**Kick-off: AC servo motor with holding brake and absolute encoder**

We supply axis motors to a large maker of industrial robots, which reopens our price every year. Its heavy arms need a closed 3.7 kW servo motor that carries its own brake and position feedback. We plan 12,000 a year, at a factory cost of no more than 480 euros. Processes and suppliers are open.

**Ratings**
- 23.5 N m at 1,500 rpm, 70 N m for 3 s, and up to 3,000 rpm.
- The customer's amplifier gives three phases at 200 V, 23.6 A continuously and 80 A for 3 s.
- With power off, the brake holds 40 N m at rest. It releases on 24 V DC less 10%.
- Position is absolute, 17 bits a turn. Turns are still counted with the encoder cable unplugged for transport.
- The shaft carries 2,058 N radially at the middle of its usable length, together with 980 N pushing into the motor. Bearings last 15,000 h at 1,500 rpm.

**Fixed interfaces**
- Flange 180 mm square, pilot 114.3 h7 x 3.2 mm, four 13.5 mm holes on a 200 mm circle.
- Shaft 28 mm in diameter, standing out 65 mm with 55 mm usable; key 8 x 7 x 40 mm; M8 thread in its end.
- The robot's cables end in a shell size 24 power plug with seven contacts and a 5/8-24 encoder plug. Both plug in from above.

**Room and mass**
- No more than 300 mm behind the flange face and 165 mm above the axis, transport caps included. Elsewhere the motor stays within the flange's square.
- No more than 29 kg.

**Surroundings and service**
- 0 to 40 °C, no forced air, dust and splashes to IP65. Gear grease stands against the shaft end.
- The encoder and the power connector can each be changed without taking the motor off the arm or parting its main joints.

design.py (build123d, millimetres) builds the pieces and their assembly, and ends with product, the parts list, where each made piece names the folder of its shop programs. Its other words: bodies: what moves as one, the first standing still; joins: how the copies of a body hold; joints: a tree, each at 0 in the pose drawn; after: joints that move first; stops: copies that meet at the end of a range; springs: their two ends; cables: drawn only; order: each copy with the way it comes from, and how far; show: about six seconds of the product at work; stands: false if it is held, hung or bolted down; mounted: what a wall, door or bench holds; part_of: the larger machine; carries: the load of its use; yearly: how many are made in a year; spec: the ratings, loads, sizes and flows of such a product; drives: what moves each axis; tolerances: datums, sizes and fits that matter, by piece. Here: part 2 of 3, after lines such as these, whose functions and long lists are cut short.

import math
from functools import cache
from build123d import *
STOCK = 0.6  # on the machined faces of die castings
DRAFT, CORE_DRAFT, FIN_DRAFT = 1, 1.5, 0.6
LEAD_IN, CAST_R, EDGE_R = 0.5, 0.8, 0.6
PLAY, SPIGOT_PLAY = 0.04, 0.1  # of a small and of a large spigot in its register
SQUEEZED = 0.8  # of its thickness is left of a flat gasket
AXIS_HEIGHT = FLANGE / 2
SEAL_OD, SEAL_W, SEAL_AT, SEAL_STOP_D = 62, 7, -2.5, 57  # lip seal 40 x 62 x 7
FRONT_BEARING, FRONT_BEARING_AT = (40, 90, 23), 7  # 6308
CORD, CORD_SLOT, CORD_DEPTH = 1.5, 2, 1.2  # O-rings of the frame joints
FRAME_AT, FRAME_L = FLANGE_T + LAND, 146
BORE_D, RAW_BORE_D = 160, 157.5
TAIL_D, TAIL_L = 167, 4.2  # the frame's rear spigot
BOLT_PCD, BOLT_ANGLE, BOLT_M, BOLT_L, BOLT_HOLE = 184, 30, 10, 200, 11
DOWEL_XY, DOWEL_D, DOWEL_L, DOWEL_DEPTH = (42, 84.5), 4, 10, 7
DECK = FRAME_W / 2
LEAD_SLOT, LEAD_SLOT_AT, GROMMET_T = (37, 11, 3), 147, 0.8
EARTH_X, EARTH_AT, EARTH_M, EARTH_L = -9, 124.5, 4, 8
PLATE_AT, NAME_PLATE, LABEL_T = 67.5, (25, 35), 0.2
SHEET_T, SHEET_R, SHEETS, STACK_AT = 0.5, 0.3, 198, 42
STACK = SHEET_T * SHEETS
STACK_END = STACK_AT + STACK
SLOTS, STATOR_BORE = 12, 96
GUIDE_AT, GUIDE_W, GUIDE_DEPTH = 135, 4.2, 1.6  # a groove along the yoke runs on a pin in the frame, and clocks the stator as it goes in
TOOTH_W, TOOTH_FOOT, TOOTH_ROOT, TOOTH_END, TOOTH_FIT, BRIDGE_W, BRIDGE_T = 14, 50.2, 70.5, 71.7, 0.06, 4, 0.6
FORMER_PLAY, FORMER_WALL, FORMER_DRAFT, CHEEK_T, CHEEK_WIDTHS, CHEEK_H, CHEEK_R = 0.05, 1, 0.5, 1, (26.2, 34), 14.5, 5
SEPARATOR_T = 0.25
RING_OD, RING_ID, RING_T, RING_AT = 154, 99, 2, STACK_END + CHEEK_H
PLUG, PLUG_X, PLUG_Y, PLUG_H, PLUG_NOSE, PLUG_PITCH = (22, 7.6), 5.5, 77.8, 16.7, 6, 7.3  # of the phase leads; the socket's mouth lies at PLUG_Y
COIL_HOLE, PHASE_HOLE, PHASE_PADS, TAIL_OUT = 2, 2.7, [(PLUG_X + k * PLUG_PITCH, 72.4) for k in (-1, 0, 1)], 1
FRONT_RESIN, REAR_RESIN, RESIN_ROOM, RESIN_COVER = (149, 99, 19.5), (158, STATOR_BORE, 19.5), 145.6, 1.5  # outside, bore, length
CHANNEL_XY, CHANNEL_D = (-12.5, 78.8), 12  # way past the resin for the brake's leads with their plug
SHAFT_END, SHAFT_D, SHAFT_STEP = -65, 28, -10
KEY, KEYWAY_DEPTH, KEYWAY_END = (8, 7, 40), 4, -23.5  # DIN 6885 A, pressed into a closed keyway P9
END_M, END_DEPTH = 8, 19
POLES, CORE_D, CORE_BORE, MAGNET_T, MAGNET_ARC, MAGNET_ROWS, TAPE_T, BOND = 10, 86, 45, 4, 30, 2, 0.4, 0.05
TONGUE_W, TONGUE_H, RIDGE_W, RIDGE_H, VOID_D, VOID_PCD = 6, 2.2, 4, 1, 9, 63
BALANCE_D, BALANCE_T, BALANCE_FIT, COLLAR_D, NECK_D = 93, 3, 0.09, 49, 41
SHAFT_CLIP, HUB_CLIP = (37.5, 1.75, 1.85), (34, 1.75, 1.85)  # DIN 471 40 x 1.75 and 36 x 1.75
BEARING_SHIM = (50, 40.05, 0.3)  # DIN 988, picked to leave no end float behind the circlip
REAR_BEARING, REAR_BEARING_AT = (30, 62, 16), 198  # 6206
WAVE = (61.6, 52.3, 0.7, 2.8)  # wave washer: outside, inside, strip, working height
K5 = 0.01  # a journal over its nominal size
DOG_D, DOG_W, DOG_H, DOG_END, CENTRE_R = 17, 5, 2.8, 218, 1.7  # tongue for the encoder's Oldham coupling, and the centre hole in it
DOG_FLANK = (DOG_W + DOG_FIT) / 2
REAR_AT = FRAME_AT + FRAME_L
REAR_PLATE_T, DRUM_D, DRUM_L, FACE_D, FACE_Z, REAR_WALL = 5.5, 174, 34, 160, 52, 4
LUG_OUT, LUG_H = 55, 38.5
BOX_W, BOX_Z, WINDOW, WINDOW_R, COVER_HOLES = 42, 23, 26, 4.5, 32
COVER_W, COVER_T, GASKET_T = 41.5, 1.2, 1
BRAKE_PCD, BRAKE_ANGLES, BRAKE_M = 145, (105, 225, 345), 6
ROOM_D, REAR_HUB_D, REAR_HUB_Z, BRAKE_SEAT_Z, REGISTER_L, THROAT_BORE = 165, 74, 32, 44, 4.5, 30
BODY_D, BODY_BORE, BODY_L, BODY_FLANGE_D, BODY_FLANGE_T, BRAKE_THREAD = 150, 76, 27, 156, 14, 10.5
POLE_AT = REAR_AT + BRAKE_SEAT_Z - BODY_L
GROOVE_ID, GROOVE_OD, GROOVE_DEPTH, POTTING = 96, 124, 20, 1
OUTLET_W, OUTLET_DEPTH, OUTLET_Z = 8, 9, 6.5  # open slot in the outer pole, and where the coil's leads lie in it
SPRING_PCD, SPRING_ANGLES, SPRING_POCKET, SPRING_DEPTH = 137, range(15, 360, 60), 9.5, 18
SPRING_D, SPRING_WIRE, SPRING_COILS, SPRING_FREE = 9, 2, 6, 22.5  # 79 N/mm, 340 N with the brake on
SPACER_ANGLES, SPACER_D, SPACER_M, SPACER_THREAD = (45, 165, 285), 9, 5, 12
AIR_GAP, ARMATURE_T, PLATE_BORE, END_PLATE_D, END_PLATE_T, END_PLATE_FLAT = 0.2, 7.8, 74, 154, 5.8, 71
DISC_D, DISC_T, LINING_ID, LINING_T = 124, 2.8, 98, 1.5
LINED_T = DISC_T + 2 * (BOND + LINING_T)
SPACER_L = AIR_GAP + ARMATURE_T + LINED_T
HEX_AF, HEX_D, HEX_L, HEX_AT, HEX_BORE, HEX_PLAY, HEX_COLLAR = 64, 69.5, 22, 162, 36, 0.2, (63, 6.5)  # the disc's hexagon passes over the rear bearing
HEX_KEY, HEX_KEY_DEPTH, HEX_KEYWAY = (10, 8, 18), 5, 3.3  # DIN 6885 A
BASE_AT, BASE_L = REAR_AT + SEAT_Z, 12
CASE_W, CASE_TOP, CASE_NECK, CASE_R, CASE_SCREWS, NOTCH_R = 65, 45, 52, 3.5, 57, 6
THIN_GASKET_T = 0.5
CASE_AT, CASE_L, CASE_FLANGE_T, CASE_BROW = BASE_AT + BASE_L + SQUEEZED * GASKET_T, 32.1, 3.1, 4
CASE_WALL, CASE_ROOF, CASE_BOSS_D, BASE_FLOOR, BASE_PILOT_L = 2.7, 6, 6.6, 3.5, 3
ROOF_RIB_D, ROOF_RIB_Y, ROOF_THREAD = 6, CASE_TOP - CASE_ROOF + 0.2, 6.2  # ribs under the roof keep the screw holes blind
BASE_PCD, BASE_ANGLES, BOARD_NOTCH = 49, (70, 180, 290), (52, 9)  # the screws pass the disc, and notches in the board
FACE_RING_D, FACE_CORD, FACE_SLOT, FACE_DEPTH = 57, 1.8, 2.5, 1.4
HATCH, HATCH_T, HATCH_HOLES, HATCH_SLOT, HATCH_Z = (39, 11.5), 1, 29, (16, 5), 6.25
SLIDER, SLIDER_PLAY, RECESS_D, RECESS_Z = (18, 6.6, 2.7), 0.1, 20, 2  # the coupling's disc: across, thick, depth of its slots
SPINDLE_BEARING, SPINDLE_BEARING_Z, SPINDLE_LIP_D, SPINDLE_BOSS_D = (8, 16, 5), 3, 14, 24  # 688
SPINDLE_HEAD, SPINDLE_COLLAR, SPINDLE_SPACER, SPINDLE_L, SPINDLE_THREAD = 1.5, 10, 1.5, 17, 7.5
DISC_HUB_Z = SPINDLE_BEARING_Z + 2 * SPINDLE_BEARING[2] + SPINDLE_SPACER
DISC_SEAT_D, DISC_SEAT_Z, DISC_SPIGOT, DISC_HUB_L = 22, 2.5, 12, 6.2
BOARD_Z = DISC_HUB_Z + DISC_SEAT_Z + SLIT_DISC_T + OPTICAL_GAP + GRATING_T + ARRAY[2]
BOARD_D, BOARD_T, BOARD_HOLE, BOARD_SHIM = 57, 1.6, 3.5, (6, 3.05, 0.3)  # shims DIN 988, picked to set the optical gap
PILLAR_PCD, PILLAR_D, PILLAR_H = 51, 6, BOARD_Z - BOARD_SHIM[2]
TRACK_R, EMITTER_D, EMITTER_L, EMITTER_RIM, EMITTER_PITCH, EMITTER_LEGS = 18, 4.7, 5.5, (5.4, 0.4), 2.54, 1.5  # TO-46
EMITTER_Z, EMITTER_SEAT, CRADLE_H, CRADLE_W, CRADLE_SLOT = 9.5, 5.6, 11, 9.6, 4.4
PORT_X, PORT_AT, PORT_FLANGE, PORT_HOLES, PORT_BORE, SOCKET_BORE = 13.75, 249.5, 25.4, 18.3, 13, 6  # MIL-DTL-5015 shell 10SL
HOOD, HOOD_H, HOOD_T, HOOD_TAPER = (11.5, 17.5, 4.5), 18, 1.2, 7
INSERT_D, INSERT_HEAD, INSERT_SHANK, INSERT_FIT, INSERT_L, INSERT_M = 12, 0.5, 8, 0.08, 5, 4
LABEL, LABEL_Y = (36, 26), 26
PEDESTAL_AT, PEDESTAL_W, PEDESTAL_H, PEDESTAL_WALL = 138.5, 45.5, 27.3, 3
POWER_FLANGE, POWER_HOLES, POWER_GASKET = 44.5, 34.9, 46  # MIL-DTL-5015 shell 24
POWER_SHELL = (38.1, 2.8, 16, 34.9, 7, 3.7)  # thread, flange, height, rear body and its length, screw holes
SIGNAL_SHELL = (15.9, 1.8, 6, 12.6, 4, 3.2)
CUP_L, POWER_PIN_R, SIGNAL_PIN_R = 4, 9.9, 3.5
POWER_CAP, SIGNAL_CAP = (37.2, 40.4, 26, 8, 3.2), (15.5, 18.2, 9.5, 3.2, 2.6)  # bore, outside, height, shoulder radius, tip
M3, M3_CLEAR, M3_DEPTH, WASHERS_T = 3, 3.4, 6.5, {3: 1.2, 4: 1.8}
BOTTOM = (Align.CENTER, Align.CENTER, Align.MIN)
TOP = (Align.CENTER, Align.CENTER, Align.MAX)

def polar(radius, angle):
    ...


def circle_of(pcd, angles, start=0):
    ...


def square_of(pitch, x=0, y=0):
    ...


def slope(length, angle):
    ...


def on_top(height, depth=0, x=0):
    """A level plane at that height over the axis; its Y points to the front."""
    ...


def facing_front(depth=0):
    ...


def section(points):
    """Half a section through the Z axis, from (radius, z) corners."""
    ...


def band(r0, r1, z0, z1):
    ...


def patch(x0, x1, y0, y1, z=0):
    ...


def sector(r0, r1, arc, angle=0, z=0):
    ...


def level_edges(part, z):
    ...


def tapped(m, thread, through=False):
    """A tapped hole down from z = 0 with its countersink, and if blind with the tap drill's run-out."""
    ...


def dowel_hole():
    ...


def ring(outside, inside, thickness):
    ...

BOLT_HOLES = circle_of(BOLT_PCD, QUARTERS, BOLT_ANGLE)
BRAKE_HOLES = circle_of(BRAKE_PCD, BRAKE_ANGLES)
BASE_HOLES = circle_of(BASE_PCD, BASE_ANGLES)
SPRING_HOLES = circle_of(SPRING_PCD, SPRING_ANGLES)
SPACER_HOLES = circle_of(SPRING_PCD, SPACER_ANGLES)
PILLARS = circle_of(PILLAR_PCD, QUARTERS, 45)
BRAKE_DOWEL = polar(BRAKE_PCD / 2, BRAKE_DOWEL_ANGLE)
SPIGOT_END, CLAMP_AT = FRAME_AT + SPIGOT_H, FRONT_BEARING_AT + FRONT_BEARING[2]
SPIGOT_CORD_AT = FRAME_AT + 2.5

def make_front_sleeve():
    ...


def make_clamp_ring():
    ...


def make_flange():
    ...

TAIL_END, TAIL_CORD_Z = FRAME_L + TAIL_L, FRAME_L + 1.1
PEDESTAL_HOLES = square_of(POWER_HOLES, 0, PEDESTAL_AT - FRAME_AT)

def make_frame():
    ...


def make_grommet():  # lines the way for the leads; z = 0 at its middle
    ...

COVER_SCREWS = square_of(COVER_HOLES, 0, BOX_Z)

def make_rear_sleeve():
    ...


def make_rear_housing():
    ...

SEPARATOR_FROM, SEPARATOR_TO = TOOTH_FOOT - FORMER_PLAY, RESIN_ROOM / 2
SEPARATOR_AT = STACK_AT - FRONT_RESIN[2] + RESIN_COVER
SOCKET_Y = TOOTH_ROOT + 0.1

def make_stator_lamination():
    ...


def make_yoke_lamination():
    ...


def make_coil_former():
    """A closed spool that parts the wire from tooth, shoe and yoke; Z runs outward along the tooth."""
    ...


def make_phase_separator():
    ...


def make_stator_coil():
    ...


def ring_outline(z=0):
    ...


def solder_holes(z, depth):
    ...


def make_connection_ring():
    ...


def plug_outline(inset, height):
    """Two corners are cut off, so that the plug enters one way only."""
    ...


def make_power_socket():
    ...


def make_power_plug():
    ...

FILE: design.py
# The wound core is cast in epoxy under vacuum. The resin also fills the slots and the room between the turns; only its two ends are drawn
def make_front_resin():
    outside, bore, length = FRONT_RESIN
    with BuildPart() as resin:
        revolve(band(bore / 2, outside / 2, STACK_AT - length, STACK_AT), Axis.Z)
        revolve(band(SEPARATOR_FROM, SEPARATOR_TO, SEPARATOR_AT, STACK_AT), Axis.Z, mode=Mode.SUBTRACT)
    return resin.part


def make_rear_resin():
    outside, bore, length = REAR_RESIN
    with BuildPart() as resin:
        revolve(band(bore / 2, outside / 2, STACK_END, STACK_END + length), Axis.Z)
        revolve(band(SEPARATOR_FROM, SEPARATOR_TO, STACK_END, RING_AT), Axis.Z, mode=Mode.SUBTRACT)
        extrude(ring_outline(RING_AT), amount=RING_T, mode=Mode.SUBTRACT)
        add(solder_holes(LEAD_SLOT_AT, RING_AT + RING_T + TAIL_OUT + BOND - LEAD_SLOT_AT), mode=Mode.SUBTRACT)
        extrude(plug_outline(-BOND, SOCKET_Y - BOND), amount=PLUG_H, mode=Mode.SUBTRACT)
        with Locations((*CHANNEL_XY, STACK_END + RESIN_COVER)):
            Cylinder(CHANNEL_D / 2, length, align=BOTTOM, mode=Mode.SUBTRACT)
    return resin.part


# ---------------------------------------------------------------- rotor

CORE_END = STACK_AT + STACK + BALANCE_T + 2
HEX_END, SHAFT_CLIP_AT, DOG_AT = HEX_AT + HEX_L, FRONT_BEARING_AT - BEARING_SHIM[2] - SHAFT_CLIP[1], REAR_BEARING_AT + REAR_BEARING[2] + 1
SHAFT_GROOVES = [(SHAFT_CLIP[0], SHAFT_CLIP_AT, SHAFT_CLIP[2]), (HUB_CLIP[0], HEX_END, HUB_CLIP[2])]
# Steps of the shaft from front to rear: diameter, from, to, lead-in at the front and at the rear end
SHAFT_STEPS = [(SHAFT_D, SHAFT_END, SHAFT_STEP, (1, 1), None),
               (FRONT_BEARING[0] + K5, SHAFT_STEP, CLAMP_AT, (1.6, 4), None),
               (COLLAR_D, CLAMP_AT, STACK_AT - BALANCE_T, (0.3, 0.3), (0.3, 0.3)),
               (CORE_BORE, STACK_AT - BALANCE_T, CORE_END, None, (0.5, 1.5)),
               (NECK_D, CORE_END, HEX_AT, None, (0.3, 0.3)),
               (HEX_BORE - PLAY, HEX_AT, REAR_BEARING_AT, None, (0.4, 0.8)),
               (REAR_BEARING[0] + K5, REAR_BEARING_AT, DOG_AT, None, (0.5, 1)),
               (DOG_D, DOG_AT, DOG_END, None, (0.5, 0.5))]


def shaft_contour(steps):
    points = []
    for d, a, b, front, rear in steps:
        points += [(d / 2 - front[0], a), (d / 2, a + front[1])] if front else [(d / 2, a)]
        points += [(d / 2, b - rear[1]), (d / 2 - rear[0], b)] if rear else [(d / 2, b)]
    return points


# Keyways: width, height of the floor, from, to (over the round ends)
KEYWAYS = [(KEY[0] - 0.02, SHAFT_D / 2 - KEYWAY_DEPTH, KEYWAY_END - KEY[2], KEYWAY_END),
           (TONGUE_W, CORE_BORE / 2 - TONGUE_H, STACK_AT - TONGUE_W / 2, CORE_END + TONGUE_W / 2),
           (HEX_KEY[0] - 0.02, HEX_BORE / 2 - HEX_KEY_DEPTH, HEX_AT + (HEX_L - HEX_KEY[2]) / 2, HEX_END - (HEX_L - HEX_KEY[2]) / 2)]


def make_shaft():
    with BuildPart() as shaft:
        revolve(section([(0, SHAFT_END), *shaft_contour(SHAFT_STEPS), (CENTRE_R, DOG_END), (0, DOG_END - CENTRE_R)]), Axis.Z)
        for d, z, width in SHAFT_GROOVES:
            revolve(band(d / 2, COLLAR_D, z, z + width), Axis.Z, mode=Mode.SUBTRACT)
        for width, floor, a, b in KEYWAYS:
            with BuildSketch(on_top(floor, (a + b) / 2)):
                SlotOverall(b - a, width, rotation=90)
            extrude(amount=width, mode=Mode.SUBTRACT)
        for s in (1, -1):
            extrude(patch(-DOG_D, DOG_D, s * DOG_FLANK, s * DOG_D, DOG_END - DOG_H), amount=DOG_H, mode=Mode.SUBTRACT)
        with Locations(facing_front(SHAFT_END)):
            add(tapped(END_M, END_DEPTH), mode=Mode.SUBTRACT)
    return shaft.part


def make_rotor_lamination():
    with BuildPart() as lamination:
        with BuildSketch():
            Circle(CORE_D / 2)
            with PolarLocations(CORE_D / 2, POLES):  # ridges that space the magnets
                Rectangle(2 * RIDGE_H, RIDGE_W)
            Circle(CORE_BORE / 2 + BOND, mode=Mode.SUBTRACT)
            add(patch(BOND - TONGUE_W / 2, TONGUE_W / 2 - BOND, CORE_BORE / 2 - TONGUE_H + 0.1, CORE_BORE / 2 + 1))  # tongue in the shaft's keyway
            with PolarLocations(VOID_PCD / 2, POLES, 180 / POLES):
                Circle(VOID_D / 2, mode=Mode.SUBTRACT)
        extrude(amount=SHEET_T)
    return lamination.part


BALANCE_BORE = [(CORE_BORE / 2 + LEAD_IN, BALANCE_T), ((CORE_BORE - BALANCE_FIT) / 2, BALANCE_T - LEAD_IN), ((CORE_BORE - BALANCE_FIT) / 2, 0)]


def make_balance_plate():
    with BuildPart() as plate:
        revolve(section([*BALANCE_BORE, (BALANCE_D / 2, 0), (BALANCE_D / 2, BALANCE_T)]), Axis.Z)
    return plate.part


def make_magnet():
    with BuildPart() as magnet:
        extrude(sector(CORE_D / 2 + BOND, CORE_D / 2 + MAGNET_T, MAGNET_ARC), amount=STACK / MAGNET_ROWS)
    return magnet.part


def make_magnet_tape():
    return ring(CORE_D + 2 * (MAGNET_T + TAPE_T), CORE_D + 2 * MAGNET_T + BOND, STACK)


# ---------------------------------------------------------------- brake

BODY_OUTSIDE = [(BODY_D / 2 - LEAD_IN, 0), (BODY_D / 2, LEAD_IN), (BODY_D / 2, BODY_L - BODY_FLANGE_T), (BODY_FLANGE_D / 2 - LEAD_IN, BODY_L - BODY_FLANGE_T),
                ((BODY_FLANGE_D - SPIGOT_PLAY) / 2, BODY_L - BODY_FLANGE_T + LEAD_IN), ((BODY_FLANGE_D - SPIGOT_PLAY) / 2, BODY_L - 1), (BODY_FLANGE_D / 2 - 1, BODY_L)]
BODY_INSIDE = [(BODY_BORE / 2 + LEAD_IN, BODY_L), (BODY_BORE / 2, BODY_L - LEAD_IN), (BODY_BORE / 2, 0)]


def make_brake_body():
    with BuildPart() as body:
        revolve(section(BODY_OUTSIDE + BODY_INSIDE), Axis.Z)
        revolve(band(GROOVE_ID / 2, GROOVE_OD / 2, 0, GROOVE_DEPTH), Axis.Z, mode=Mode.SUBTRACT)
        with Locations(*SPRING_HOLES):
            Cylinder(SPRING_POCKET / 2, SPRING_DEPTH, align=BOTTOM, mode=Mode.SUBTRACT)
        with Locations(*[Pos(x, y) * Rot(180, 0, 0) for x, y in SPACER_HOLES]):
            add(tapped(SPACER_M, SPACER_THREAD), mode=Mode.SUBTRACT)
        with Locations(*[(x, y, BODY_L) for x, y in BRAKE_HOLES]):
            add(tapped(BRAKE_M, BRAKE_THREAD), mode=Mode.SUBTRACT)
        with Locations((*BRAKE_DOWEL, BODY_L)):
            add(dowel_hole(), mode=Mode.SUBTRACT)
        extrude(patch(-OUTLET_W / 2, OUTLET_W / 2, GROOVE_OD / 2 - 1, BODY_D), amount=OUTLET_DEPTH, mode=Mode.SUBTRACT)  # the coil drops in with its leads on
    return body.part


def make_brake_coil():  # its 710 turns are drawn as one ring
    return ring(GROOVE_OD - 1, GROOVE_ID + 1, GROOVE_DEPTH - 2 * POTTING - 0.3)


def make_brake_potting():  # the resin also fills the gaps round the coil and the leads' outlet
    with BuildPart() as resin:
        revolve(band(GROOVE_ID / 2 + BOND, GROOVE_OD / 2 - BOND, POTTING, 2 * POTTING + 0.3), Axis.Z)
    return resin.part


def make_brake_armature():
    with BuildPart() as armature:
        with BuildSketch():
            Circle(BODY_D / 2)
            Circle(PLATE_BORE / 2, mode=Mode.SUBTRACT)
            with PolarLocations(SPRING_PCD / 2 + SPACER_D, len(SPACER_ANGLES), SPACER_ANGLES[0]):  # forks on the spacers take the torque
                SlotCenterToCenter(2 * SPACER_D, SPACER_D + 0.2, mode=Mode.SUBTRACT)
        extrude(amount=ARMATURE_T)
    return armature.part


def end_plate_outline():
    with BuildSketch() as outline:
        Circle(END_PLATE_D / 2)
        add(patch(-END_PLATE_D, END_PLATE_D, END_PLATE_FLAT, END_PLATE_D), mode=Mode.SUBTRACT)  # the leads pass over this flat
        fillet(outline.vertices().group_by(Axis.Y)[-1], END_PLATE_T)
        Circle(PLATE_BORE / 2, mode=Mode.SUBTRACT)
    return outline.sketch


def make_brake_end_plate():
    with BuildPart() as plate:
        extrude(end_plate_outline(), amount=END_PLATE_T)
        with Locations(*[Pos(x, y) * Rot(180, 0, 0) for x, y in SPACER_HOLES]):
            CounterSinkHole(1.1 * SPACER_M / 2, 2.24 * SPACER_M / 2, counter_sink_angle=90)
    return plate.part


def make_brake_disc():
    with BuildPart() as disc:
        with BuildSketch() as blank:
            Circle(DISC_D / 2)
            RegularPolygon((HEX_AF + HEX_PLAY) / 2, 6, major_radius=False, mode=Mode.SUBTRACT)
            fillet([v for v in blank.vertices() if math.hypot(v.X, v.Y) < LINING_ID / 2], 2)
        extrude(amount=DISC_T)
    return disc.part


def make_brake_lining():
    return ring(DISC_D, LINING_ID, LINING_T)


HEX_OUTSIDE = [(HEX_AF / 2 - 1, HEX_L), (HEX_D / 2, HEX_L - 2), (HEX_D / 2, HEX_COLLAR[1]), (HEX_COLLAR[0] / 2, HEX_COLLAR[1]), (HEX_COLLAR[0] / 2, LEAD_IN), (HEX_COLLAR[0] / 2 - LEAD_IN, 0)]
HEX_INSIDE = [(HEX_BORE / 2 + LEAD_IN, 0), (HEX_BORE / 2, LEAD_IN), (HEX_BORE / 2, HEX_L)]


def make_brake_hub():
    with BuildPart() as hub:
        with BuildSketch():
            RegularPolygon(HEX_AF / 2, 6, major_radius=False)
        extrude(amount=HEX_L)
        revolve(section(HEX_OUTSIDE + HEX_INSIDE), Axis.Z, mode=Mode.INTERSECT)
        extrude(patch(-HEX_KEY[0] / 2 - 0.01, HEX_KEY[0] / 2 + 0.01, 0, HEX_BORE / 2 + HEX_KEYWAY), amount=HEX_L, mode=Mode.SUBTRACT)
    return hub.part


def make_brake_spacer():
    return ring(SPACER_D, SPACER_M + 0.3, SPACER_L)


def make_brake_spring():  # drawn as the room that its coils take
    return ring(SPRING_D, SPRING_D - 2 * SPRING_WIRE, SPRING_DEPTH + AIR_GAP)


# ---------------------------------------------------------------- encoder

CASE_HOLES = square_of(CASE_SCREWS)
HATCH_SCREWS = [(s * HATCH_HOLES / 2, HATCH_Z) for s in (1, -1)]
PORT_Z = PORT_AT - CASE_AT
PORT_SCREWS = square_of(PORT_HOLES, -PORT_X, PORT_Z) + square_of(PORT_HOLES, PORT_X, PORT_Z)
BASE_PILOT = [(THROAT_BORE / 2 - LEAD_IN, -BASE_PILOT_L), ((THROAT_BORE - PLAY) / 2, LEAD_IN - BASE_PILOT_L), ((THROAT_BORE - PLAY) / 2, 0)]
BASE_RECESS = [(RECESS_D / 2 + LEAD_IN, -BASE_PILOT_L), (RECESS_D / 2, LEAD_IN - BASE_PILOT_L), (RECESS_D / 2, RECESS_Z), (SPINDLE_LIP_D / 2, RECESS_Z), (SPINDLE_LIP_D / 2, SPINDLE_BEARING_Z)]
BASE_BORE = SPINDLE_BEARING[1] + 0.02  # the outer rings are bonded in
BOARD_NOTCHES = circle_of(BOARD_NOTCH[0], BASE_ANGLES)


def case_outline(top, z=0):
    half = CASE_W / 2
    with BuildSketch(Plane.XY.offset(z)) as outline:
        Polygon((-half, -half), (half, -half), (half, half), (CASE_NECK / 2, top), (-CASE_NECK / 2, top), (-half, half), align=None)
        fillet(outline.vertices().group_by(Axis.Y)[0], CASE_R)
    return outline.sketch


def case_room(wall=CASE_WALL):
    """The room in the cover: round the board, and up to the connectors."""
    with BuildSketch() as room:
        Circle(CASE_W / 2 - wall)
        RectangleRounded(CASE_W - 2 * wall + 0.2, CASE_SCREWS - 2 * (NOTCH_R + wall), 2)
        with Locations((0, (CASE_TOP - CASE_ROOF - CASE_W / 2 + wall - 0.1) / 2)):
            RectangleRounded(CASE_SCREWS - 2 * (NOTCH_R + wall), CASE_TOP - CASE_ROOF + CASE_W / 2 - wall + 0.1, 2)
    return room.sketch


@cache
def base_casting():
    with BuildPart() as casting:
        extrude(case_outline(CASE_TOP + STOCK, BASE_L), amount=BASE_L + STOCK, dir=(0, 0, -1), taper=DRAFT)
        with Locations((0, 0, -STOCK)):
            Cone(THROAT_BORE / 2 + STOCK - 0.1, THROAT_BORE / 2 + STOCK + 0.1, BASE_PILOT_L, align=TOP)
        with BuildSketch(Plane.XY.offset(BASE_L)) as room:
            half, top = CASE_W / 2 - CASE_WALL, CASE_TOP - CASE_ROOF
            Polygon((-half, -half), (half, -half), (half, half + 1), (CASE_NECK / 2 - 1, top), (1 - CASE_NECK / 2, top), (-half, half + 1), align=None)
            with Locations(*[(x + math.copysign(2, x), y - 2 * (y < 0)) for x, y in CASE_HOLES]):  # bosses for the cover's screws
                RectangleRounded(4 + CASE_BOSS_D, CASE_BOSS_D + 3, CASE_BOSS_D / 2, mode=Mode.SUBTRACT)
        extrude(amount=BASE_L - BASE_FLOOR, dir=(0, 0, -1), taper=2 * CORE_DRAFT, mode=Mode.SUBTRACT)
        fillet(level_edges(casting, BASE_FLOOR), CAST_R)
        with Locations(*[(x, ROOF_RIB_Y, BASE_FLOOR) for x, _ in HATCH_SCREWS]):
            Cone(ROOF_RIB_D / 2 + slope(BASE_L - BASE_FLOOR, 2 * CORE_DRAFT), ROOF_RIB_D / 2, BASE_L - BASE_FLOOR, align=BOTTOM)
        with Locations(*[(x, y, BASE_FLOOR) for x, y in PILLARS]):  # pillars for the board
            Cone(PILLAR_D / 2 + 0.5, PILLAR_D / 2, PILLAR_H + STOCK - BASE_FLOOR, align=BOTTOM)
        with Locations((0, 0, BASE_FLOOR)):  # boss for the spindle's bearings
            Cone(SPINDLE_BOSS_D / 2, SPINDLE_BOSS_D / 2 - slope(DISC_HUB_Z - BASE_FLOOR, 2 * CORE_DRAFT), DISC_HUB_Z - BASE_FLOOR, align=BOTTOM)
        with BuildSketch(Plane.XY.offset(BASE_FLOOR)):  # cradle of the emitter
            with Locations((TRACK_R - CRADLE_W / 2, 0)):
                SlotCenterToCenter(CRADLE_W, CRADLE_W)
        extrude(amount=CRADLE_H - BASE_FLOOR, taper=2 * CORE_DRAFT)
        with BuildSketch(Plane.XY.offset(CRADLE_H)):  # its slot for the leads and the index tab
            with Locations((TRACK_R + CRADLE_SLOT / 2, 0)):
                SlotCenterToCenter(CRADLE_SLOT, CRADLE_SLOT)
        extrude(amount=BASE_FLOOR - CRADLE_H, taper=2 * CORE_DRAFT, mode=Mode.SUBTRACT)
        recess, lip, seat = RECESS_D / 2 - STOCK, SPINDLE_LIP_D / 2 - STOCK, BASE_BORE / 2 - STOCK
        revolve(section([(0, -BASE_PILOT_L - STOCK), (recess + 0.2, -BASE_PILOT_L - STOCK), (recess - 0.2, RECESS_Z - STOCK), (lip - 0.1, RECESS_Z - STOCK), (lip + 0.1, SPINDLE_BEARING_Z + STOCK),
                         (seat - 0.3, SPINDLE_BEARING_Z + STOCK), (seat + 0.3, DISC_HUB_Z), (0, DISC_HUB_Z)]), Axis.Z, mode=Mode.SUBTRACT)
    return casting.part


def make_encoder_base():
    with BuildPart() as base:
        add(base_casting())
        revolve(section([(0, -BASE_PILOT_L), *BASE_PILOT, (CASE_W, 0), (CASE_W, -2 * BASE_PILOT_L), (0, -2 * BASE_PILOT_L)]), Axis.Z, mode=Mode.SUBTRACT)
        revolve(band((FACE_RING_D - FACE_SLOT) / 2, (FACE_RING_D + FACE_SLOT) / 2, 0, FACE_DEPTH), Axis.Z, mode=Mode.SUBTRACT)
        revolve(section([(0, -BASE_PILOT_L), *BASE_RECESS, (BASE_BORE / 2, SPINDLE_BEARING_Z), (BASE_BORE / 2, DISC_HUB_Z - LEAD_IN), (BASE_BORE / 2 + LEAD_IN, DISC_HUB_Z), (0, DISC_HUB_Z)]),
                Axis.Z, mode=Mode.SUBTRACT)
        extrude(patch(-CASE_W, CASE_W, -CASE_W, CASE_W, PILLAR_H), amount=1, mode=Mode.SUBTRACT)
        extrude(patch(-CASE_W, CASE_W, CASE_TOP, CASE_TOP + 2), amount=BASE_L, mode=Mode.SUBTRACT)
        with Locations(*[(x, y, BASE_FLOOR) for x, y in BASE_HOLES]):
            Cylinder(M3_CLEAR / 2, BASE_FLOOR, align=TOP, mode=Mode.SUBTRACT)
        with Locations(*[(x, y, BASE_L) for x, y in CASE_HOLES], *[(x, y, PILLAR_H) for x, y in PILLARS]):
            add(tapped(M3, M3_DEPTH), mode=Mode.SUBTRACT)
        with Locations((TRACK_R, 0, EMITTER_Z)):
            Cylinder(EMITTER_SEAT / 2, CRADLE_H, align=BOTTOM, mode=Mode.SUBTRACT)
        with BuildSketch(on_top(CASE_TOP, HATCH_Z)):  # outlet for the version with a fixed cable, which the plate blanks
            SlotOverall(*HATCH_SLOT)
        extrude(amount=-CASE_ROOF - 1, mode=Mode.SUBTRACT)
        with Locations(*[on_top(CASE_TOP, z, x) for x, z in HATCH_SCREWS]):
            add(tapped(M3, ROOF_THREAD), mode=Mode.SUBTRACT)
    return base.part


@cache
def cover_casting():
    half, neck, screw, top = CASE_W / 2, CASE_NECK / 2, CASE_SCREWS / 2, CASE_TOP + STOCK + 0.3
    with BuildPart() as casting:
        extrude(case_outline(top), amount=CASE_FLANGE_T, taper=DRAFT)
        with BuildSketch(Plane.XY.offset(CASE_FLANGE_T)) as hood:
            Rectangle(CASE_W - 0.2, CASE_W - 0.2)
            for s in (1, -1):  # flutes over the screws
                add(patch(s * screw, s * CASE_W, screw - NOTCH_R, CASE_W), mode=Mode.SUBTRACT)
                add(patch(s * (neck - 0.1), s * CASE_W, screw, CASE_W), mode=Mode.SUBTRACT)
                add(patch(s * screw, s * CASE_W, NOTCH_R - screw, -CASE_W), mode=Mode.SUBTRACT)
                add(patch(s * (screw - NOTCH_R), s * CASE_W, -screw, -CASE_W), mode=Mode.SUBTRACT)
            add(patch(0.1 - neck, neck - 0.1, 0, top - 0.1))
            with Locations(*CASE_HOLES):
                Circle(NOTCH_R, mode=Mode.SUBTRACT)
            fillet([v for v in hood.vertices() if max(abs(v.X), abs(v.Y)) > half - 0.2], 1.5)
        extrude(amount=CASE_L - CASE_FLANGE_T, taper=DRAFT)
        fillet(casting.faces().sort_by(Axis.Z)[-1].edges(), 0.8)
        with BuildSketch(Plane.YZ):  # the rounded brow
            with Locations((CASE_TOP - CASE_BROW + 0.1, CASE_L - CASE_BROW + 0.05)):
                Rectangle(2 * CASE_BROW, 2 * CASE_BROW, align=(Align.MIN, Align.MIN))
                Circle(CASE_BROW + 0.1, mode=Mode.SUBTRACT)
        extrude(amount=CASE_W, both=True, mode=Mode.SUBTRACT)
        extrude(case_room(), amount=CASE_L - CASE_WALL, taper=CORE_DRAFT, mode=Mode.SUBTRACT)
        fillet(level_edges(casting, CASE_L - CASE_WALL), CAST_R)
        with Locations(*[(s * (PORT_X - PORT_HOLES / 2), ROOF_RIB_Y) for s in (1, -1)]):
            Cone(ROOF_RIB_D / 2, ROOF_RIB_D / 2 + slope(CASE_L - CASE_WALL, CORE_DRAFT), CASE_L - CASE_WALL, align=BOTTOM)
        with Locations((0, 0, CASE_L - CASE_WALL)):  # boss for the insert
            Cone(INSERT_D / 2 + 0.5, INSERT_D / 2 + 1, INSERT_L - CASE_WALL + 0.5, align=TOP)
        with BuildSketch(Plane.XY.offset(CASE_L)):  # field for the label
            with Locations((0, LABEL_Y)):
                RectangleRounded(LABEL[0] + 2, LABEL[1] + 2, 2)
        extrude(amount=-0.3, mode=Mode.SUBTRACT)
    return casting.part

def make_encoder_cover():
    with BuildPart() as cover:
        add(cover_casting())
        extrude(patch(-CASE_W, CASE_W, CASE_TOP, CASE_TOP + 2), amount=CASE_L, mode=Mode.SUBTRACT)
        with Locations(*CASE_HOLES):
            Hole(M3_CLEAR / 2)
        with Locations((0, 0, CASE_L)):
            CounterSinkHole(INSERT_SHANK / 2, INSERT_SHANK / 2 + LEAD_IN, counter_sink_angle=90)
        for x, d in ((-PORT_X, PORT_BORE), (PORT_X, SOCKET_BORE)):
            with Locations(on_top(CASE_TOP, PORT_Z, x)):
                Cylinder(d / 2, CASE_ROOF + 4, align=TOP, mode=Mode.SUBTRACT)
        with Locations(*[on_top(CASE_TOP, z, x) for x, z in PORT_SCREWS]):
            add(tapped(M3, ROOF_THREAD), mode=Mode.SUBTRACT)
    return cover.part


def make_encoder_gasket():
    with BuildPart() as gasket:
        with BuildSketch():
            add(case_outline(CASE_TOP))
            RectangleRounded(CASE_W - 6.4, CASE_SCREWS - 14, 2, mode=Mode.SUBTRACT)
            with Locations((0, (CASE_TOP - CASE_ROOF - CASE_W / 2 + 3.2) / 2)):
                RectangleRounded(CASE_SCREWS - 14, CASE_TOP - CASE_ROOF + CASE_W / 2 - 3.2, 2, mode=Mode.SUBTRACT)
            with Locations(*[(x + math.copysign(2, x), y) for x, y in CASE_HOLES]):
                SlotCenterToCenter(4, M3_CLEAR, mode=Mode.SUBTRACT)
        extrude(amount=GASKET_T)
    return gasket.part


SPINDLE_R = SPINDLE_BEARING[0] / 2 - 0.005
SPINDLE_OUTSIDE = [(SPINDLE_R - 0.3, SPINDLE_L), (SPINDLE_R, SPINDLE_L - 0.5), (SPINDLE_R, SPINDLE_BEARING_Z), (SPINDLE_COLLAR / 2, SPINDLE_BEARING_Z), (SPINDLE_COLLAR / 2, SPINDLE_HEAD),
                   (DOG_D / 2, SPINDLE_HEAD), (DOG_D / 2, SLIDER_PLAY - SLIDER[2])]
DISC_HUB_OUTSIDE = [(SPINDLE_COLLAR / 2, 0), (SPINDLE_COLLAR / 2, 0.8), (DISC_SEAT_D / 2, 0.8), (DISC_SEAT_D / 2, DISC_SEAT_Z),
                    (DISC_SPIGOT / 2 - 0.02, DISC_SEAT_Z), (DISC_SPIGOT / 2 - 0.02, DISC_HUB_L - 0.3), (DISC_SPIGOT / 2 - 0.3, DISC_HUB_L)]
DISC_HUB_SEAT = SPINDLE_L - DISC_HUB_Z + 0.3  # the hub stays clear of the spindle's end, so its screw clamps the inner rings
DISC_HUB_HEAD, DISC_HUB_WEB = 6, 1.3
DISC_HUB_BORE = [(SPINDLE_R + 0.3, 0), (SPINDLE_R + 0.015, 0.3), (SPINDLE_R + 0.015, DISC_HUB_SEAT), (M3_CLEAR / 2, DISC_HUB_SEAT)]


def make_encoder_spindle():  # z = 0 on the base's seat
    with BuildPart() as spindle:
        revolve(section([(0, SPINDLE_L), *SPINDLE_OUTSIDE, (0, SPINDLE_OUTSIDE[-1][1])]), Axis.Z)
        for s in (1, -1):
            extrude(patch(s * DOG_FLANK, s * DOG_D, -DOG_D, DOG_D), amount=-DOG_H, mode=Mode.SUBTRACT)
        with Locations((0, 0, SPINDLE_L)):
            add(tapped(M3, SPINDLE_THREAD), mode=Mode.SUBTRACT)
    return spindle.part


def make_spindle_spacer():
    return ring(SPINDLE_COLLAR, SPINDLE_BEARING[0] + 0.1, SPINDLE_SPACER)


def make_coupling_disc():  # its greased slots grip the tongues without backlash, and have a lead-in
    across, thick, deep = SLIDER
    with BuildPart() as disc:
        Cylinder(across / 2, thick, align=BOTTOM)
        for plane in (Plane.YZ, Plane((0, 0, thick), x_dir=(1, 0, 0), z_dir=(0, 1, 0))):
            with BuildSketch(plane):
                half = [(DOG_W / 2 + LEAD_IN, 0), (DOG_W / 2, LEAD_IN), (DOG_W / 2, deep)]
                Polygon(*half, *[(-x, y) for x, y in half[::-1]], align=None)
            extrude(amount=across, both=True, mode=Mode.SUBTRACT)
    return disc.part


def make_disc_hub():
    web = DISC_HUB_SEAT + DISC_HUB_WEB
    with BuildPart() as hub:
        revolve(section([*DISC_HUB_OUTSIDE, (DISC_HUB_HEAD / 2, DISC_HUB_L), (DISC_HUB_HEAD / 2, web), (DISC_HUB_BORE[-1][0], web), *DISC_HUB_BORE[::-1]]), Axis.Z)
    return hub.part


def make_encoder_board():
    with BuildPart() as board:
        with BuildSketch():
            Circle(BOARD_D / 2)
            for places, d in ((PILLARS, BOARD_HOLE), (BOARD_NOTCHES, BOARD_NOTCH[1])):
                with Locations(*places):
                    Circle(d / 2, mode=Mode.SUBTRACT)
        extrude(amount=BOARD_T)
    return board.part


def make_emitter():
    with BuildPart() as emitter:
        Cylinder(EMITTER_D / 2, EMITTER_L, align=BOTTOM)
        fillet(emitter.edges().sort_by(Axis.Z)[-1], 1.5)
        Cylinder(EMITTER_RIM[0] / 2, EMITTER_RIM[1], align=BOTTOM)
        extrude(patch(0, EMITTER_RIM[0] / 2 + 1, -0.5, 0.5), amount=EMITTER_RIM[1])  # index tab
        with GridLocations(0, EMITTER_PITCH, 1, 2):
            Cylinder(0.23, EMITTER_LEGS, align=TOP)
    return emitter.part


def block(x, y, z):
    with BuildPart() as part:
        Box(x, y, z, align=BOTTOM)
    return part.part


def make_header(poles):
    """Side-entry header of 2 mm pitch with its keyed plug, the mouth toward +Y"""
    with BuildPart() as header:
        extrude(patch(-poles - 0.95, poles + 0.95, -1.35, 6.25), amount=4.8)
        extrude(patch(-poles - 0.4, poles + 0.4, 6.25, 8.2, 0.5), amount=4)
    return header.part


def make_battery_socket():
    with BuildPart() as socket:
        Box(6, 8, 8, align=BOTTOM)
        Cylinder(SOCKET_BORE / 2 - BOND, CASE_ROOF, align=TOP)
        with Locations((0, 0.3, 8)):
            Box(3.6, 5.4, 5, align=TOP, mode=Mode.SUBTRACT)
        with Locations((1, 0, -CASE_ROOF), (-1, 0, -CASE_ROOF)):
            Cylinder(0.5, 2, align=TOP)
    return socket.part


def screwed_plate(width, length, holes, corner=3, hole=3.2):
    with BuildSketch() as plate:
        RectangleRounded(width, length, corner)
        with Locations(*holes):
            Circle(hole / 2, mode=Mode.SUBTRACT)
    return plate.sketch


def hood_dome(inset, z):
    with BuildPart() as dome:
        with BuildSketch(Plane.XY.offset(z)):
            RectangleRounded(HOOD[0] - 2 * inset, HOOD[1] - 2 * inset, HOOD[2] + 0.7 - inset)
        extrude(amount=HOOD_H - inset - z, taper=HOOD_TAPER)
        fillet(dome.faces().sort_by(Axis.Z)[-1].edges(), 2.5 - inset)
    return dome.part


def make_battery_hood():
    with BuildPart() as hood:
        extrude(screwed_plate(PORT_FLANGE, PORT_FLANGE, square_of(PORT_HOLES)), amount=HOOD_T)
        add(hood_dome(0, 0))
        add(hood_dome(HOOD_T, 0), mode=Mode.SUBTRACT)
    return hood.part


INSERT_OUTSIDE = [(INSERT_SHANK / 2 - 0.3, -INSERT_L), ((INSERT_SHANK + INSERT_FIT) / 2, 0.8 - INSERT_L), ((INSERT_SHANK + INSERT_FIT) / 2, 0), (INSERT_D / 2, 0), (INSERT_D / 2, INSERT_HEAD)]


def make_insert():
    with BuildPart() as insert:
        revolve(section([(0, -INSERT_L), *INSERT_OUTSIDE, (0, INSERT_HEAD)]), Axis.Z)
        Hole(INSERT_M / 2)
    return insert.part


# ---------------------------------------------------------------- covers, gaskets and labels; each lies on z = 0


def make_wiring_cover():
    with BuildPart() as cover:
        extrude(screwed_plate(COVER_W, COVER_W, square_of(COVER_HOLES)), amount=COVER_T)
    return cover.part


def make_wiring_gasket():
    with BuildPart() as gasket:
        with BuildSketch():
            add(screwed_plate(COVER_W, COVER_W, square_of(COVER_HOLES)))
            RectangleRounded(WINDOW, WINDOW, WINDOW_R, mode=Mode.SUBTRACT)
        extrude(amount=GASKET_T)
    return gasket.part


def make_hatch_plate():
    with BuildPart() as plate:
        extrude(screwed_plate(*HATCH, [(x, 0) for x, _ in HATCH_SCREWS], 1.5), amount=HATCH_T)
    return plate.part


def make_hatch_gasket():
    with BuildPart() as gasket:
        with BuildSketch():
            add(screwed_plate(*HATCH, [(x, 0) for x, _ in HATCH_SCREWS], 1.5))
            SlotOverall(*HATCH_SLOT, mode=Mode.SUBTRACT)
        extrude(amount=THIN_GASKET_T)
    return gasket.part


def flange_gasket(width, holes, bore, thickness):
    with BuildPart() as gasket:
        with BuildSketch():
            add(screwed_plate(width, width, square_of(holes)))
            Circle(bore / 2, mode=Mode.SUBTRACT)
        extrude(amount=thickness)
    return gasket.part


def make_power_gasket():
    return flange_gasket(POWER_GASKET, POWER_HOLES, POWER_SHELL[3] + 1, GASKET_T)


def label(width, height):
    with BuildPart() as film:
        with BuildSketch():
            RectangleRounded(width, height, 1.5)
        extrude(amount=LABEL_T)
    return film.part


def make_name_plate():
    return label(*NAME_PLATE)


def make_encoder_label():
    return label(*LABEL)


@cache
def pedestal_casting():
    inside = PEDESTAL_W - 2 * PEDESTAL_WALL
    with BuildPart() as casting:
        with BuildSketch():
            RectangleRounded(PEDESTAL_W, PEDESTAL_W, 2.5)
        extrude(amount=PEDESTAL_H, taper=DRAFT)
        with BuildSketch() as room:
            Rectangle(inside, inside)
            with GridLocations(inside, inside, 2, 2):
                RectangleRounded(inside - POWER_HOLES + 7, inside - POWER_HOLES + 7, 3, mode=Mode.SUBTRACT)
            fillet([v for v in room.vertices() if max(abs(v.X), abs(v.Y)) > inside / 2 - 0.01], 1.5)
        extrude(amount=PEDESTAL_H, taper=CORE_DRAFT, mode=Mode.SUBTRACT)
    return casting.part


def make_pedestal():
    with BuildPart() as pedestal:
        add(pedestal_casting())
        with GridLocations(POWER_HOLES, POWER_HOLES, 2, 2):
            Hole(M3_CLEAR / 2)
    return pedestal.part


# ---------------------------------------------------------------- bought parts

POWER_PINS = [(0, 0), *circle_of(2 * POWER_PIN_R, range(30, 360, 60))]
SIGNAL_PINS = circle_of(2 * SIGNAL_PIN_R, range(0, 360, 60))


def receptacle(shell, flange, holes, pins, pin_d):
    thread, thick, height, body, length, hole = shell
    with BuildPart() as part:
        extrude(screwed_plate(flange, flange, square_of(holes), (flange - holes) / 2 - 0.3, hole), amount=thick)
        r = thread / 2
        revolve(section([(0, -length), (body / 2, -length), (body / 2, 0), (r, 0), (r, thick + height - 0.8), (r - 0.6, thick + height), (r - 1.6, thick + height), (r - 1.6, thick / 2), (0, thick / 2)]), Axis.Z)
        with Locations((0, r - 1.6, thick / 2)):  # polarising key
            Box(thread / 12, 2, height, align=BOTTOM)
        with Locations(*[(x, y, -length - CUP_L) for x, y in pins]):  # pins with their solder cups
            Cylinder(pin_d / 2, CUP_L + length + thick + height - 3, align=BOTTOM)
            Cylinder(0.65 * pin_d, CUP_L, align=BOTTOM)
    return part.part


def dust_cap(bore, outside, height, shoulder, tip):
    """Soft vinyl, stretched over the receptacle's thread."""
    r, wall, crown = bore / 2, (outside - bore) / 2, outside / 2 - shoulder
    with BuildPart() as part:
        with BuildSketch(Plane.XZ):
            with BuildLine():
                Line((0, height - wall), (crown, height - wall))
                TangentArc((crown, height - wall), (r, height - shoulder), tangent=(1, 0))
                Polyline((r, height - shoulder), (r, 0), (r + wall, 0), (r + wall, height - shoulder))
                TangentArc((r + wall, height - shoulder), (crown, height), tangent=(0, 1))
                Spline((crown, height), (0.3 * (r - shoulder), height + 0.6 * tip), (0, height + tip), tangents=((-1, 0), (-1, 0.1)))
                Line((0, height + tip), (0, height - wall))
            make_face()
        revolve(axis=Axis.Z)
    return part.part


def shank(m, length):
    end = min(0.6, 0.12 * m)
    return [(0, -length), (m / 2 - end, -length), (m / 2, end - length), (m / 2, 0)]


def hex_socket(af, z):
    with BuildSketch(Plane.XY.offset(z)) as socket:
        RegularPolygon(af / 2, 6, major_radius=False)
    return socket.sketch


def cap_screw(m, length, knurls=0):  # ISO 4762
    head, af = {3: (5.5, 2.5), 4: (7, 3), 6: (10, 5), 10: (16, 8)}[m]
    with BuildPart() as screw:
        revolve(section([*shank(m, length), (head / 2, 0), (head / 2, 0.9 * m), (head / 2 - 0.09 * m, m), (0, m)]), Axis.Z)
        extrude(hex_socket(af, m), amount=-0.55 * m, mode=Mode.SUBTRACT)
        if knurls:
            with Locations((0, 0, 0.15 * m)), PolarLocations(head / 2, knurls):
                Box(0.025 * m + 0.05, 0.025 * m + 0.05, m, rotation=(0, 0, 45), align=BOTTOM, mode=Mode.SUBTRACT)
    return screw.part


def countersunk_screw(m, length):  # ISO 10642
    with BuildPart() as screw:
        revolve(section([*shank(m, length)[:-1], (m / 2, -0.62 * m), (1.12 * m, 0), (0, 0)]), Axis.Z)
        extrude(hex_socket(0.6 * m, 0), amount=-0.44 * m, mode=Mode.SUBTRACT)
    return screw.part


def set_screw(m, length):  # ISO 4026
    with BuildPart() as screw:
        revolve(section([*shank(m, length), (0, 0)]), Axis.Z)
        extrude(hex_socket(m / 2, 0), amount=-0.39 * length, mode=Mode.SUBTRACT)
    return screw.part


def pan_screw(m, length):
    """With captive spring and plain washers under its head; z = 0 under the plain washer."""
    head, high, plain, thick, spring = {3: (5.6, 2.4, 6.5, 0.5, 5.4), 4: (7, 2.6, 8, 0.8, 6.8)}[m]
    washers = WASHERS_T[m]
    under = [(plain / 2, 0), (plain / 2, thick), (spring / 2, thick), (spring / 2, washers - 0.15), (spring / 2 - 0.5, washers - 0.15), (spring / 2 - 0.5, washers)]
    with BuildPart() as screw:
        revolve(section([*shank(m, length - washers), *under, (head / 2, washers), (head / 2, washers + high), (0, washers + high)]), Axis.Z)
        fillet(screw.edges().filter_by(GeomType.CIRCLE).sort_by(Axis.Z)[-1], 0.55 * high)
        with BuildSketch(Plane.XY.offset(washers + high)):
            Rectangle(m, 0.25 * m)
            Rectangle(0.25 * m, m)
        extrude(amount=-0.6 * high, mode=Mode.SUBTRACT)
    return screw.part


def spring_washer():  # DIN 7980, M3
    with BuildPart() as washer:
        add(ring(5.6, 3.1, 1))
        with Locations(Location((2.8, 0, 0.5), (30, 0, 0))):
            Box(2.8, 0.22, 4, mode=Mode.SUBTRACT)
    return washer.part


def dowel():  # ISO 2338
    r = DOWEL_D / 2
    with BuildPart() as pin:
        revolve(section([(0, 0), (r - 0.4, 0), (r, 0.4), (r, DOWEL_L - 0.4), (r - 0.4, DOWEL_L), (0, DOWEL_L)]), Axis.Z)
    return pin.part


def o_ring(bore, cord):
    with BuildPart() as part:
        Torus((bore + cord) / 2, cord / 2)
    return part.part


def bearing_ring(size, outer):
    # One ring of a sealed ball bearing; the balls are drawn as their track and go with the seals to the outer ring
    a, b, w = size[0] / 2, size[1] / 2, size[2]
    land, lip, ball, c = a + 0.31 * (b - a), b - 0.31 * (b - a), 0.3 * (b - a), min(1, w / 16)
    inner_ring = [(a + c, 0), (land, 0), (land, w), (a + c, w), (a, w - c), (a, c)]
    outer_ring = [(land + 0.05, c), (lip + c, c), (lip + c, 0), (b - c, 0), (b, c), (b, w - c), (b - c, w), (lip + c, w), (lip + c, w - c), (land + 0.05, w - c),
                  (land + 0.05, w - 2 * c), (lip, w - 2 * c), (lip, 2 * c), (land + 0.05, 2 * c)]
    with BuildPart() as part:
        revolve(section(outer_ring if outer else inner_ring), Axis.Z)
        with Locations((0, 0, w / 2)):
            Torus((a + b) / 2, ball if outer else ball + 0.03, mode=Mode.ADD if outer else Mode.SUBTRACT)
    return part.part


def lip_seal():
    """The air side lies on z = 0."""
    r, h, w = FRONT_BEARING[0] / 2, (SEAL_OD - FRONT_BEARING[0]) / 2, SEAL_W
    case = [(0.93, 0), (1, 0.1), (1, 0.9), (0.93, 1), (0.76, 1), (0.72, 0.95), (0.72, 0.28)]
    lips = [(0.3, 0.28), (0.25, 0.42), (0.41, 0.62), (0.36, 0.88), (0.3, 0.95), (0.23, 0.95), (0, 0.72), (0.205, 0.28), (0.2, 0.18), (0, 0.1), (0, 0.04), (0.22, 0)]
    with BuildPart() as seal:
        revolve(section([(r + a * h, b * w) for a, b in case] + [(r + a * w, b * w) for a, b in lips]), Axis.Z)
    return seal.part


def shaft_circlip(size, width, lug):  # DIN 471
    inner, gap = size[0] / 2, 5.6
    with BuildPart() as clip:
        with BuildSketch():
            with Locations((0, 0.2 * width)):
                Circle(inner + 0.8 * width)
            add(patch(-gap / 2 - 5, gap / 2 + 5, 0, -inner - lug))
            Circle(inner + lug, mode=Mode.INTERSECT)
            Circle(inner, mode=Mode.SUBTRACT)
            add(patch(-gap / 2, gap / 2, 0, -2 * inner), mode=Mode.SUBTRACT)
            with Locations(*[(s * (gap / 2 + 2.5), -inner - lug / 2 + 0.5) for s in (1, -1)]):
                Circle(1.25, mode=Mode.SUBTRACT)
        extrude(amount=size[1])
    return clip.part


def wave_washer(outside, inside, strip, height):
    wave = (height - strip) / 2
    crests = lambda d: Edge.make_spline([(*polar(d / 2, a), wave + wave * math.cos(math.radians(3 * a))) for a in range(0, 360, 10)], periodic=True)
    with BuildPart() as washer:
        extrude(Face.make_surface_from_curves(crests(inside), crests(outside)), amount=strip, dir=(0, 0, 1))
    return washer.part


def parallel_key(size):  # DIN 6885 A
    width, height, length = size
    with BuildPart() as key:
        with BuildSketch():
            SlotOverall(length, width)
        extrude(amount=height)
        chamfer(key.faces().sort_by(Axis.Z)[0].edges() + key.faces().sort_by(Axis.Z)[-1].edges(), 0.3)
    return key.part


def earth_terminal():
    with BuildPart() as terminal:
        with BuildSketch():
            Circle(4)
            add(patch(0, 8, -2.3, 2.3))
            Circle(2.15, mode=Mode.SUBTRACT)
        extrude(amount=1)
        with BuildSketch(Plane.YZ.offset(7.5)):
            with Locations((0, 2.8)):
                Circle(2.75)
                Circle(1.8, mode=Mode.SUBTRACT)
        extrude(amount=6)
    return terminal.part


# ---------------------------------------------------------------- assembly

MOTOR = Plane((0, 0, AXIS_HEIGHT), x_dir=(0, -1, 0), z_dir=(-1, 0, 0))
FLIP, LENGTHWISE = Rot(0, 180, 0), Rot(0, 0, 90)
ARMATURE_AT = POLE_AT - AIR_GAP - ARMATURE_T
END_PLATE_AT = POLE_AT - SPACER_L - END_PLATE_T
BOARD_AT, DISC_HUB_AT = BASE_AT + BOARD_Z, BASE_AT + DISC_HUB_Z
SLIT_DISC_AT = DISC_HUB_AT + DISC_SEAT_Z
SPINDLE_BEARINGS = [BASE_AT + SPINDLE_BEARING_Z, DISC_HUB_AT - SPINDLE_BEARING[2]]
COVER_Y = DECK + SQUEEZED * GASKET_T
POWER_Y = DECK + PEDESTAL_H + SQUEEZED * GASKET_T
PORT_Y = CASE_TOP + SQUEEZED * THIN_GASKET_T
SUNK, THIN_SUNK = (1 - SQUEEZED) * GASKET_T / 2, (1 - SQUEEZED) * THIN_GASKET_T / 2
BOLT_WASHER, BRAKE_WASHER = (16, 10.5, 1), (11, 6.7, 1)
COUPLER, COUPLER_Y, COUPLER_AT = (14, 6, 4.5), 77.5, 178  # the brake's connector


def at(depth, x=0, y=0):
    return MOTOR.location * Pos(x, y, depth)


def above(height, depth, x=0):
    return MOTOR.location * on_top(height, depth, x).location


if __name__ == "__main__":
    stator_sheet, yoke_sheet, rotor_sheet, magnet = make_stator_lamination(), make_yoke_lamination(), make_rotor_lamination(), make_magnet()
    former, coil, separator = make_coil_former(), make_stator_coil(), make_phase_separator()
    balance, lining, spring, spacer, pin = make_balance_plate(), make_brake_lining(), make_brake_spring(), make_brake_spacer(), dowel()
    spindle_inner, spindle_outer, board_shim = bearing_ring(SPINDLE_BEARING, False), bearing_ring(SPINDLE_BEARING, True), ring(*BOARD_SHIM)
    short_screw, long_screw, lock = pan_screw(M3, 8), pan_screw(M3, 40), spring_washer()
    bolt, brake_screw, plate_screw, base_screw, case_screw = cap_screw(BOLT_M, BOLT_L, 48), cap_screw(BRAKE_M, 18, 36), countersunk_screw(SPACER_M, 30), cap_screw(M3, 8), cap_screw(M3, 10, 24)
    bolt_washer, brake_washer, port_gasket = ring(*BOLT_WASHER), ring(*BRAKE_WASHER), flange_gasket(PORT_FLANGE, PORT_HOLES, SIGNAL_SHELL[0], THIN_GASKET_T)
    assembly = Compound(children=[
        at(0) * make_flange(),  # Flange-1
        at(0) * make_front_sleeve(),  # Front sleeve-1
        at(FRAME_AT) * make_frame(),  # Frame-1
        at(REAR_AT) * make_rear_housing(),  # Rear housing-1
        at(REAR_AT) * make_rear_sleeve(),  # Rear sleeve-1
        *[at(z - DOWEL_L / 2, *DOWEL_XY) * pin for z in (FRAME_AT, REAR_AT)],  # Dowel
        at(SPIGOT_CORD_AT + CORD_SLOT / 2) * o_ring(BORE_D - 2 * CORD_DEPTH, CORD),  # Front O-ring-1
        at(FRAME_AT + TAIL_CORD_Z + CORD_SLOT / 2) * o_ring(TAIL_D - 2 * CORD_DEPTH, CORD),  # Rear O-ring-1
        *[at(REAR_AT + LUG_H, x, y) * bolt_washer for x, y in BOLT_HOLES],  # Main bolt washer
        *[at(REAR_AT + LUG_H + BOLT_WASHER[2], x, y) * bolt for x, y in BOLT_HOLES],  # Main bolt
        *[at(STACK_AT + k * SHEET_T) * stator_sheet for k in range(SHEETS)],  # Stator lamination
        *[at(STACK_AT + k * SHEET_T) * yoke_sheet for k in range(SHEETS)],  # Yoke lamination
        above(BORE_D / 2 - GUIDE_DEPTH + 0.3, GUIDE_AT) * pin,  # Guide pin-1
        *[at(0) * Rot(0, 0, 360 * k / SLOTS) * on_top(TOOTH_FOOT + FORMER_PLAY, STACK_AT + STACK / 2).location * former for k in range(SLOTS)],  # Coil former
        *[at(0) * Rot(0, 0, 90 + 360 * (k + 0.5) / SLOTS) * Plane.XZ.offset(-SEPARATOR_T / 2).location * separator for k in range(1, SLOTS, 2)],  # Phase separator
        *[at(STACK_AT) * Rot(0, 0, 360 * k / SLOTS) * coil for k in range(SLOTS)],  # Stator coil
        at(RING_AT) * make_connection_ring(),  # Connection ring-1
        at(0) * make_power_socket(),  # Power socket-1
        at(0) * make_power_plug(),  # Power plug-1
        at(0) * make_front_resin(),  # Front resin-1
        at(0) * make_rear_resin(),  # Rear resin-1
        at(0) * make_shaft(),  # Shaft-1
        above(KEYWAYS[0][1], KEYWAY_END - KEY[2] / 2) * LENGTHWISE * parallel_key(KEY),  # Output key-1
        *[at(STACK_AT + k * SHEET_T) * rotor_sheet for k in range(SHEETS)],  # Rotor lamination
        at(STACK_AT) * FLIP * balance,  # Balance plate-1
        at(STACK_END + BALANCE_T) * FLIP * balance,  # Balance plate-2
        *[at(STACK_AT + row * STACK / MAGNET_ROWS) * Rot(0, 0, 360 * (k + 0.5) / POLES) * magnet for row in range(MAGNET_ROWS) for k in range(POLES)],  # Magnet
        at(STACK_AT) * make_magnet_tape(),  # Magnet tape-1
        at(FRONT_BEARING_AT) * bearing_ring(FRONT_BEARING, False),  # Front bearing inner ring-1
        at(FRONT_BEARING_AT) * bearing_ring(FRONT_BEARING, True),  # Front bearing outer ring-1
        at(0) * make_clamp_ring(),  # Clamp ring-1
        at(FRONT_BEARING_AT - BEARING_SHIM[2]) * ring(*BEARING_SHIM),  # Bearing shim-1
        at(SHAFT_CLIP_AT) * shaft_circlip(SHAFT_CLIP, 4.4, 6),  # Shaft circlip-1
        at(SEAL_AT + SEAL_W) * FLIP * lip_seal(),  # Lip seal-1
        at(REAR_BEARING_AT) * bearing_ring(REAR_BEARING, False),  # Rear bearing inner ring-1
        at(REAR_BEARING_AT) * bearing_ring(REAR_BEARING, True),  # Rear bearing outer ring-1
        at(REAR_BEARING_AT + REAR_BEARING[2]) * wave_washer(*WAVE),  # Wave washer-1
        above(KEYWAYS[2][1], HEX_AT + HEX_L / 2) * LENGTHWISE * parallel_key(HEX_KEY),  # Brake key-1
        at(HEX_AT) * make_brake_hub(),  # Brake hub-1
        at(HEX_END) * shaft_circlip(HUB_CLIP, 4, 5.6),  # Hub circlip-1
        at(POLE_AT) * make_brake_body(),  # Brake body-1
        at(POLE_AT + BODY_L - DOWEL_DEPTH, *BRAKE_DOWEL) * pin,  # Brake dowel-1
        at(POLE_AT + 2 * POTTING + 0.3) * make_brake_coil(),  # Brake coil-1
        at(POLE_AT) * make_brake_potting(),  # Potting resin-1
        *[at(POLE_AT - AIR_GAP, x, y) * spring for x, y in SPRING_HOLES],  # Brake spring
        at(ARMATURE_AT) * make_brake_armature(),  # Brake armature-1
        at(ARMATURE_AT - (LINED_T + DISC_T) / 2) * make_brake_disc(),  # Brake disc-1
        *[at(z) * lining for z in (POLE_AT - SPACER_L, ARMATURE_AT - LINING_T)],  # Brake lining
        *[at(POLE_AT - SPACER_L, x, y) * spacer for x, y in SPACER_HOLES],  # Brake spacer
        at(END_PLATE_AT) * make_brake_end_plate(),  # Brake end plate-1
        *[at(END_PLATE_AT, x, y) * FLIP * plate_screw for x, y in SPACER_HOLES],  # End plate screw
        *[at(REAR_AT + FACE_Z, x, y) * brake_washer for x, y in BRAKE_HOLES],  # Sealing washer
        *[at(REAR_AT + FACE_Z + BRAKE_WASHER[2], x, y) * brake_screw for x, y in BRAKE_HOLES],  # Brake screw
        above(COUPLER_Y, COUPLER_AT) * block(*COUPLER),  # Brake connector-1
        above(DECK - SUNK, REAR_AT + BOX_Z) * make_wiring_gasket(),  # Wiring gasket-1
        above(COVER_Y, REAR_AT + BOX_Z) * make_wiring_cover(),  # Wiring cover-1
        *[above(COVER_Y + COVER_T, REAR_AT + z, x) * short_screw for x, z in COVER_SCREWS],  # Cover screw
        at(LEAD_SLOT_AT) * make_grommet(),  # Grommet-1
        above(DECK, EARTH_AT, EARTH_X) * earth_terminal(),  # Earth terminal-1
        above(DECK + 1, EARTH_AT, EARTH_X) * pan_screw(EARTH_M, EARTH_L),  # Earth screw-1
        above(DECK, PEDESTAL_AT) * make_pedestal(),  # Pedestal-1
        above(DECK + PEDESTAL_H - SUNK, PEDESTAL_AT) * make_power_gasket(),  # Power gasket-1
        above(POWER_Y, PEDESTAL_AT) * receptacle(POWER_SHELL, POWER_FLANGE, POWER_HOLES, POWER_PINS, 3.6),  # Power receptacle-1
        *[above(POWER_Y + POWER_SHELL[1], FRAME_AT + z, x) * long_screw for x, z in PEDESTAL_HOLES],  # Pedestal screw
        above(POWER_Y + POWER_SHELL[1], PEDESTAL_AT) * dust_cap(*POWER_CAP),  # Power cap-1
        above(DECK, PLATE_AT) * make_name_plate(),  # Name plate-1
        at(BASE_AT + FACE_DEPTH - FACE_CORD / 2) * o_ring(FACE_RING_D - FACE_CORD, FACE_CORD),  # Encoder O-ring-1
        at(BASE_AT) * make_encoder_base(),  # Encoder base-1
        *[at(BASE_AT + BASE_FLOOR, x, y) * base_screw for x, y in BASE_HOLES],  # Base screw
        at(BASE_AT + EMITTER_Z, TRACK_R) * make_emitter(),  # Infrared emitter-1
